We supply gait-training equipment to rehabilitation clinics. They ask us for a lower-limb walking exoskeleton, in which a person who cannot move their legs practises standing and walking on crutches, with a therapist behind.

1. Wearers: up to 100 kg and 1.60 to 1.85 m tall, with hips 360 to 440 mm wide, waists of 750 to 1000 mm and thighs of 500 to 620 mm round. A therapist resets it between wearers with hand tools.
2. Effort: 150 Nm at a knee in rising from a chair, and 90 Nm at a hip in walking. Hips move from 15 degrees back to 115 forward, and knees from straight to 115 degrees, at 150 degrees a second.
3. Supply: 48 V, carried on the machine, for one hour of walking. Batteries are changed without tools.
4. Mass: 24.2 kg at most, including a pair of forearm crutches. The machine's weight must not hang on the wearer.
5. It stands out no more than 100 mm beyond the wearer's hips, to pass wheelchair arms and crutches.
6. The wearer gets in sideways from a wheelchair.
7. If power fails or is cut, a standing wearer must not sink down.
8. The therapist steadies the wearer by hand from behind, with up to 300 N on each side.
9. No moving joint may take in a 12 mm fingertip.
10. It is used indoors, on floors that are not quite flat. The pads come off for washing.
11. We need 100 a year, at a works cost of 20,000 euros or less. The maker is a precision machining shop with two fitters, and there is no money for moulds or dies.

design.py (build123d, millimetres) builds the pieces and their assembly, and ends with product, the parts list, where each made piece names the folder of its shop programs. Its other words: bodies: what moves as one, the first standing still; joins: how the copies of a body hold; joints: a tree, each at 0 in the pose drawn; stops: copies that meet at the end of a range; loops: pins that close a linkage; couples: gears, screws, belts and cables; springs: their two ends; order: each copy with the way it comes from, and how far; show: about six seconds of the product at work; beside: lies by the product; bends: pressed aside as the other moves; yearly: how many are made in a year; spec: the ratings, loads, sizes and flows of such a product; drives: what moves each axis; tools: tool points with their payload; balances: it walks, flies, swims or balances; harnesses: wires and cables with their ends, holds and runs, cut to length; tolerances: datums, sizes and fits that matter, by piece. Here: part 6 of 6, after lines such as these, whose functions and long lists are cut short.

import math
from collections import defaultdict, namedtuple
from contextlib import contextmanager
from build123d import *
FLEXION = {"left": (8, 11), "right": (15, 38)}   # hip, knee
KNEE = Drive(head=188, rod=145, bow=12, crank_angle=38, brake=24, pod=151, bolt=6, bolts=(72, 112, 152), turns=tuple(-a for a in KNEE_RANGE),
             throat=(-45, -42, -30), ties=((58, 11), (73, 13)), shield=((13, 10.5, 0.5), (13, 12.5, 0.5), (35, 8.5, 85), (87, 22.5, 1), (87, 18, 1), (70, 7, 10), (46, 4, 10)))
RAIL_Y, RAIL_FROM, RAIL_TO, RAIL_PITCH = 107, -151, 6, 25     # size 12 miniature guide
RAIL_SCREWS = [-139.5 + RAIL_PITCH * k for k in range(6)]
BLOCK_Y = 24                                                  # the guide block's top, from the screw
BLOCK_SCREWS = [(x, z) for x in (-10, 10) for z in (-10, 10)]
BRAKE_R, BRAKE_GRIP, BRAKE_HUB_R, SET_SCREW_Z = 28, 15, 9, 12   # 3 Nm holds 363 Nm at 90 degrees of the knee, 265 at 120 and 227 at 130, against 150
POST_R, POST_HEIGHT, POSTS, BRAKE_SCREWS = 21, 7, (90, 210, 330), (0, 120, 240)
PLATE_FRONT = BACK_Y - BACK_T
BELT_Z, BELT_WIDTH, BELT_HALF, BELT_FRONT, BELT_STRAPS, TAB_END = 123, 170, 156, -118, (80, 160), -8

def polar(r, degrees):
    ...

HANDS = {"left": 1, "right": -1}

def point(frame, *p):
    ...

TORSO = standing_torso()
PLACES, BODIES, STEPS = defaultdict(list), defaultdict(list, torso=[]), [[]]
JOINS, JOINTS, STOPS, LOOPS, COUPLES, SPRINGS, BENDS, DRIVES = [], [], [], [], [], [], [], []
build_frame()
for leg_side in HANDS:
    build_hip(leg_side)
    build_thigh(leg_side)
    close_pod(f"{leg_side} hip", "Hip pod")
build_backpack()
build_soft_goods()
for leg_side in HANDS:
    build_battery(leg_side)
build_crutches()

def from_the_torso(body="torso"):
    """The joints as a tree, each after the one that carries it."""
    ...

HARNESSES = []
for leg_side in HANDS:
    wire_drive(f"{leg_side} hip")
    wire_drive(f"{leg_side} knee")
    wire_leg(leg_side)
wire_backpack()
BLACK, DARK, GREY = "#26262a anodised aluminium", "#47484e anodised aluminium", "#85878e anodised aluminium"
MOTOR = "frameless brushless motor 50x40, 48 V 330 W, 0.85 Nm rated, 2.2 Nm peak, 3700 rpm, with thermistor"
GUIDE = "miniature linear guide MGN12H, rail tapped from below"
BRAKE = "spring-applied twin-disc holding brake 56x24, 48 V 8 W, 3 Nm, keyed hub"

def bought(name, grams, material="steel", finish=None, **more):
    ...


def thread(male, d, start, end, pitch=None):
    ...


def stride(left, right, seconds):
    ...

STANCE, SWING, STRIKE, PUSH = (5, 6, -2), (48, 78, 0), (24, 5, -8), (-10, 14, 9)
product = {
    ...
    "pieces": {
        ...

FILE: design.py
        "Locknut": bought("self-locking bearing locknut KM0 M10x0.75", 4,
                threads=[thread(False, 10, (0, 0, 0), (0, 0, 4), 0.75)]),
        "Guide rail": bought(GUIDE, 102,
                threads=[thread(False, 3, (0, RAIL_Y, z), (0, RAIL_Y - 6.5, z)) for z in RAIL_SCREWS]),
        "Guide block": bought(GUIDE, 54,
                threads=[thread(False, 3, (x, BLOCK_Y, z), (x, BLOCK_Y + 4, z)) for x, z in BLOCK_SCREWS]),
        "Stator": bought(MOTOR, 370, "steel", "copper"),
        "Rotor": bought(MOTOR, 125),
        "Brake body": bought(BRAKE, 245, "steel", "blackened steel",
                threads=[thread(False, 3, (*polar(POST_R, a), KNEE.brake), (*polar(POST_R, a), KNEE.brake - 7)) for a in POSTS]),
        "Brake disc": bought(BRAKE, 32,
                threads=[thread(False, 3, (0, -BRAKE_HUB_R, SET_SCREW_Z), (0, -3.6, SET_SCREW_Z))]),
        "Brake key": bought("parallel key DIN 6885 A 2x2x12", 0.4),
        "Board post": bought("hexagon spacer M3x7, male and female", 1, "brass",
                threads=[thread(True, 3, (0, 0, 0), (0, 0, -5)), thread(False, 3, (0, 0, POST_HEIGHT), (0, 0, POST_HEIGHT - 5.5))]),
        "Lock pin 35": bought("ball lock pin 6 x 35 grip with push button, hardened 17-4PH", 14, "stainless steel", "blackened steel"),
        "Lock pin 40": bought("ball lock pin 6 x 40 grip with push button, hardened 17-4PH", 15, "stainless steel", "blackened steel"),
        "Lock pin 80": bought("ball lock pin 6 x 80 grip with push button, hardened 17-4PH", 16, "stainless steel", "blackened steel"),
        "Cable clip": bought("P-clip 9 mm", 1, "PA6", "black plastic"),
        "Bus clamp": bought("heavy P-clip 9 mm", 2, "PA6", "black plastic"),
        "Clamp spacer": bought("spacer sleeve 4.3x9x6", 1, "aluminium", BLACK),
        "Force sensor": bought("resistive force sensor 1500 N in an elastic housing, 2 leads", 8, "rubber", "grey rubber"),
        "Battery pack": bought("Li-ion battery 13S2P 46.8 V 6 Ah 30 A with protection board, thermistor, fuse and XT60 socket", 1250, "PVC", "#2a5ca8 plastic"),
        "Battery dock": bought("floating blind-mate panel connector XT60, 60 V 30 A", 8, "PA6", "yellow plastic"),
        "Braking resistor": bought("aluminium-housed braking resistor 4.7 ohm 100 W, 2 kJ pulse, with 80 C thermostat", 120, "aluminium"),
        "Stop button": bought("emergency stop switch 16 mm, two normally closed contacts, 60 V 2 A", 25, "PA6", "#c0281e plastic",
                threads=[thread(True, 16, (0, 0, 0), (0, 0, -12), 1)]),
        "Stop button nut": bought("knurled panel ring M16x1", 2, "PA6", "black plastic",
                threads=[thread(False, 16, (0, 0, 0), (0, 0, 4), 1)]),
        "Lead grommet": bought("strain relief grommet for 3.2 mm cable", 1, "rubber", "black rubber"),
        "Keypad": bought("silicone button pad, 2x2 keys", 4, "silicone", "light grey rubber"),
        "Cable bush 5": bought("nylon cable bush 5 mm", 0.1, "PA6", "black plastic"),
        "Cable bush 7": bought("nylon cable bush 7 mm", 0.1, "PA6", "black plastic"),
        "Sole bush": bought("nylon cable bush 7 x 11 mm", 0.1, "PA6", "black plastic"),
        "Display": bought("OLED display module 1.3 inch, I2C, 3.3 V 0.1 W", 8, "glass", "black plastic"),
        "Ladder buckle": bought("sew-on ladder lock buckle 25 mm", 5, "acetal", "black plastic"),
        "Sternum slider": bought("sternum strap clip for a piping rail, 20 mm", 3, "acetal", "black plastic"),
        "Sternum socket": bought("side-release buckle 20 mm, socket half", 4, "acetal", "black plastic"),
        "Sternum plug": bought("side-release buckle 20 mm, plug half", 3, "acetal", "black plastic"),
        "Ratchet buckle": bought("ratchet buckle 25 mm", 14, "acetal", "dark grey plastic"),
        "Crutch": bought("forearm crutch, adjustable, with rubber tip", 600, "aluminium", "#38393c paint"),
    },
    "bodies": BODIES,
    "joins": JOINS,
    "joints": from_the_torso(),
    "stops": STOPS,
    "loops": LOOPS,
    "couples": COUPLES,
    "springs": SPRINGS,
    "bends": BENDS,
    "drives": DRIVES,   # 0.85 Nm x 2 pi / 2 mm lead x 0.88 = 2.35 kN, on a lever of about 40 mm
    "harnesses": HARNESSES,
    "order": STEPS[0],
    "balances": True,   # the wearer balances it, with the crutches; empty, it sits on a chair
    "beside": ["Crutch-1", "Crutch-2"],   # the wearer holds them
    "show": [stride(STANCE, SWING, 1), stride(PUSH, STRIKE, 1), stride(SWING, STANCE, 1.2), stride(STRIKE, PUSH, 1),
             stride(STANCE, SWING, 1.2), stride((*FLEXION["left"], 0), (*FLEXION["right"], 0), 0.8)],
    "tools": [{"on": "Back plate-1", "at": point(TORSO, 0, PLATE_FRONT, BELT_Z), "payload_kg": 100}],   # the wearer
    "tolerances": {"together": [["Pelvic beam", f"Spar {side}"] for side in HANDS]},   # their dowel holes are reamed at assembly
    "spec": {"grams": 24200, "volts": 48, "run_hours": 1,
             "loads": [{"joint": "left knee", "newton_metres": 150}, {"joint": "left hip", "newton_metres": 90}]},   # rising and walking
}
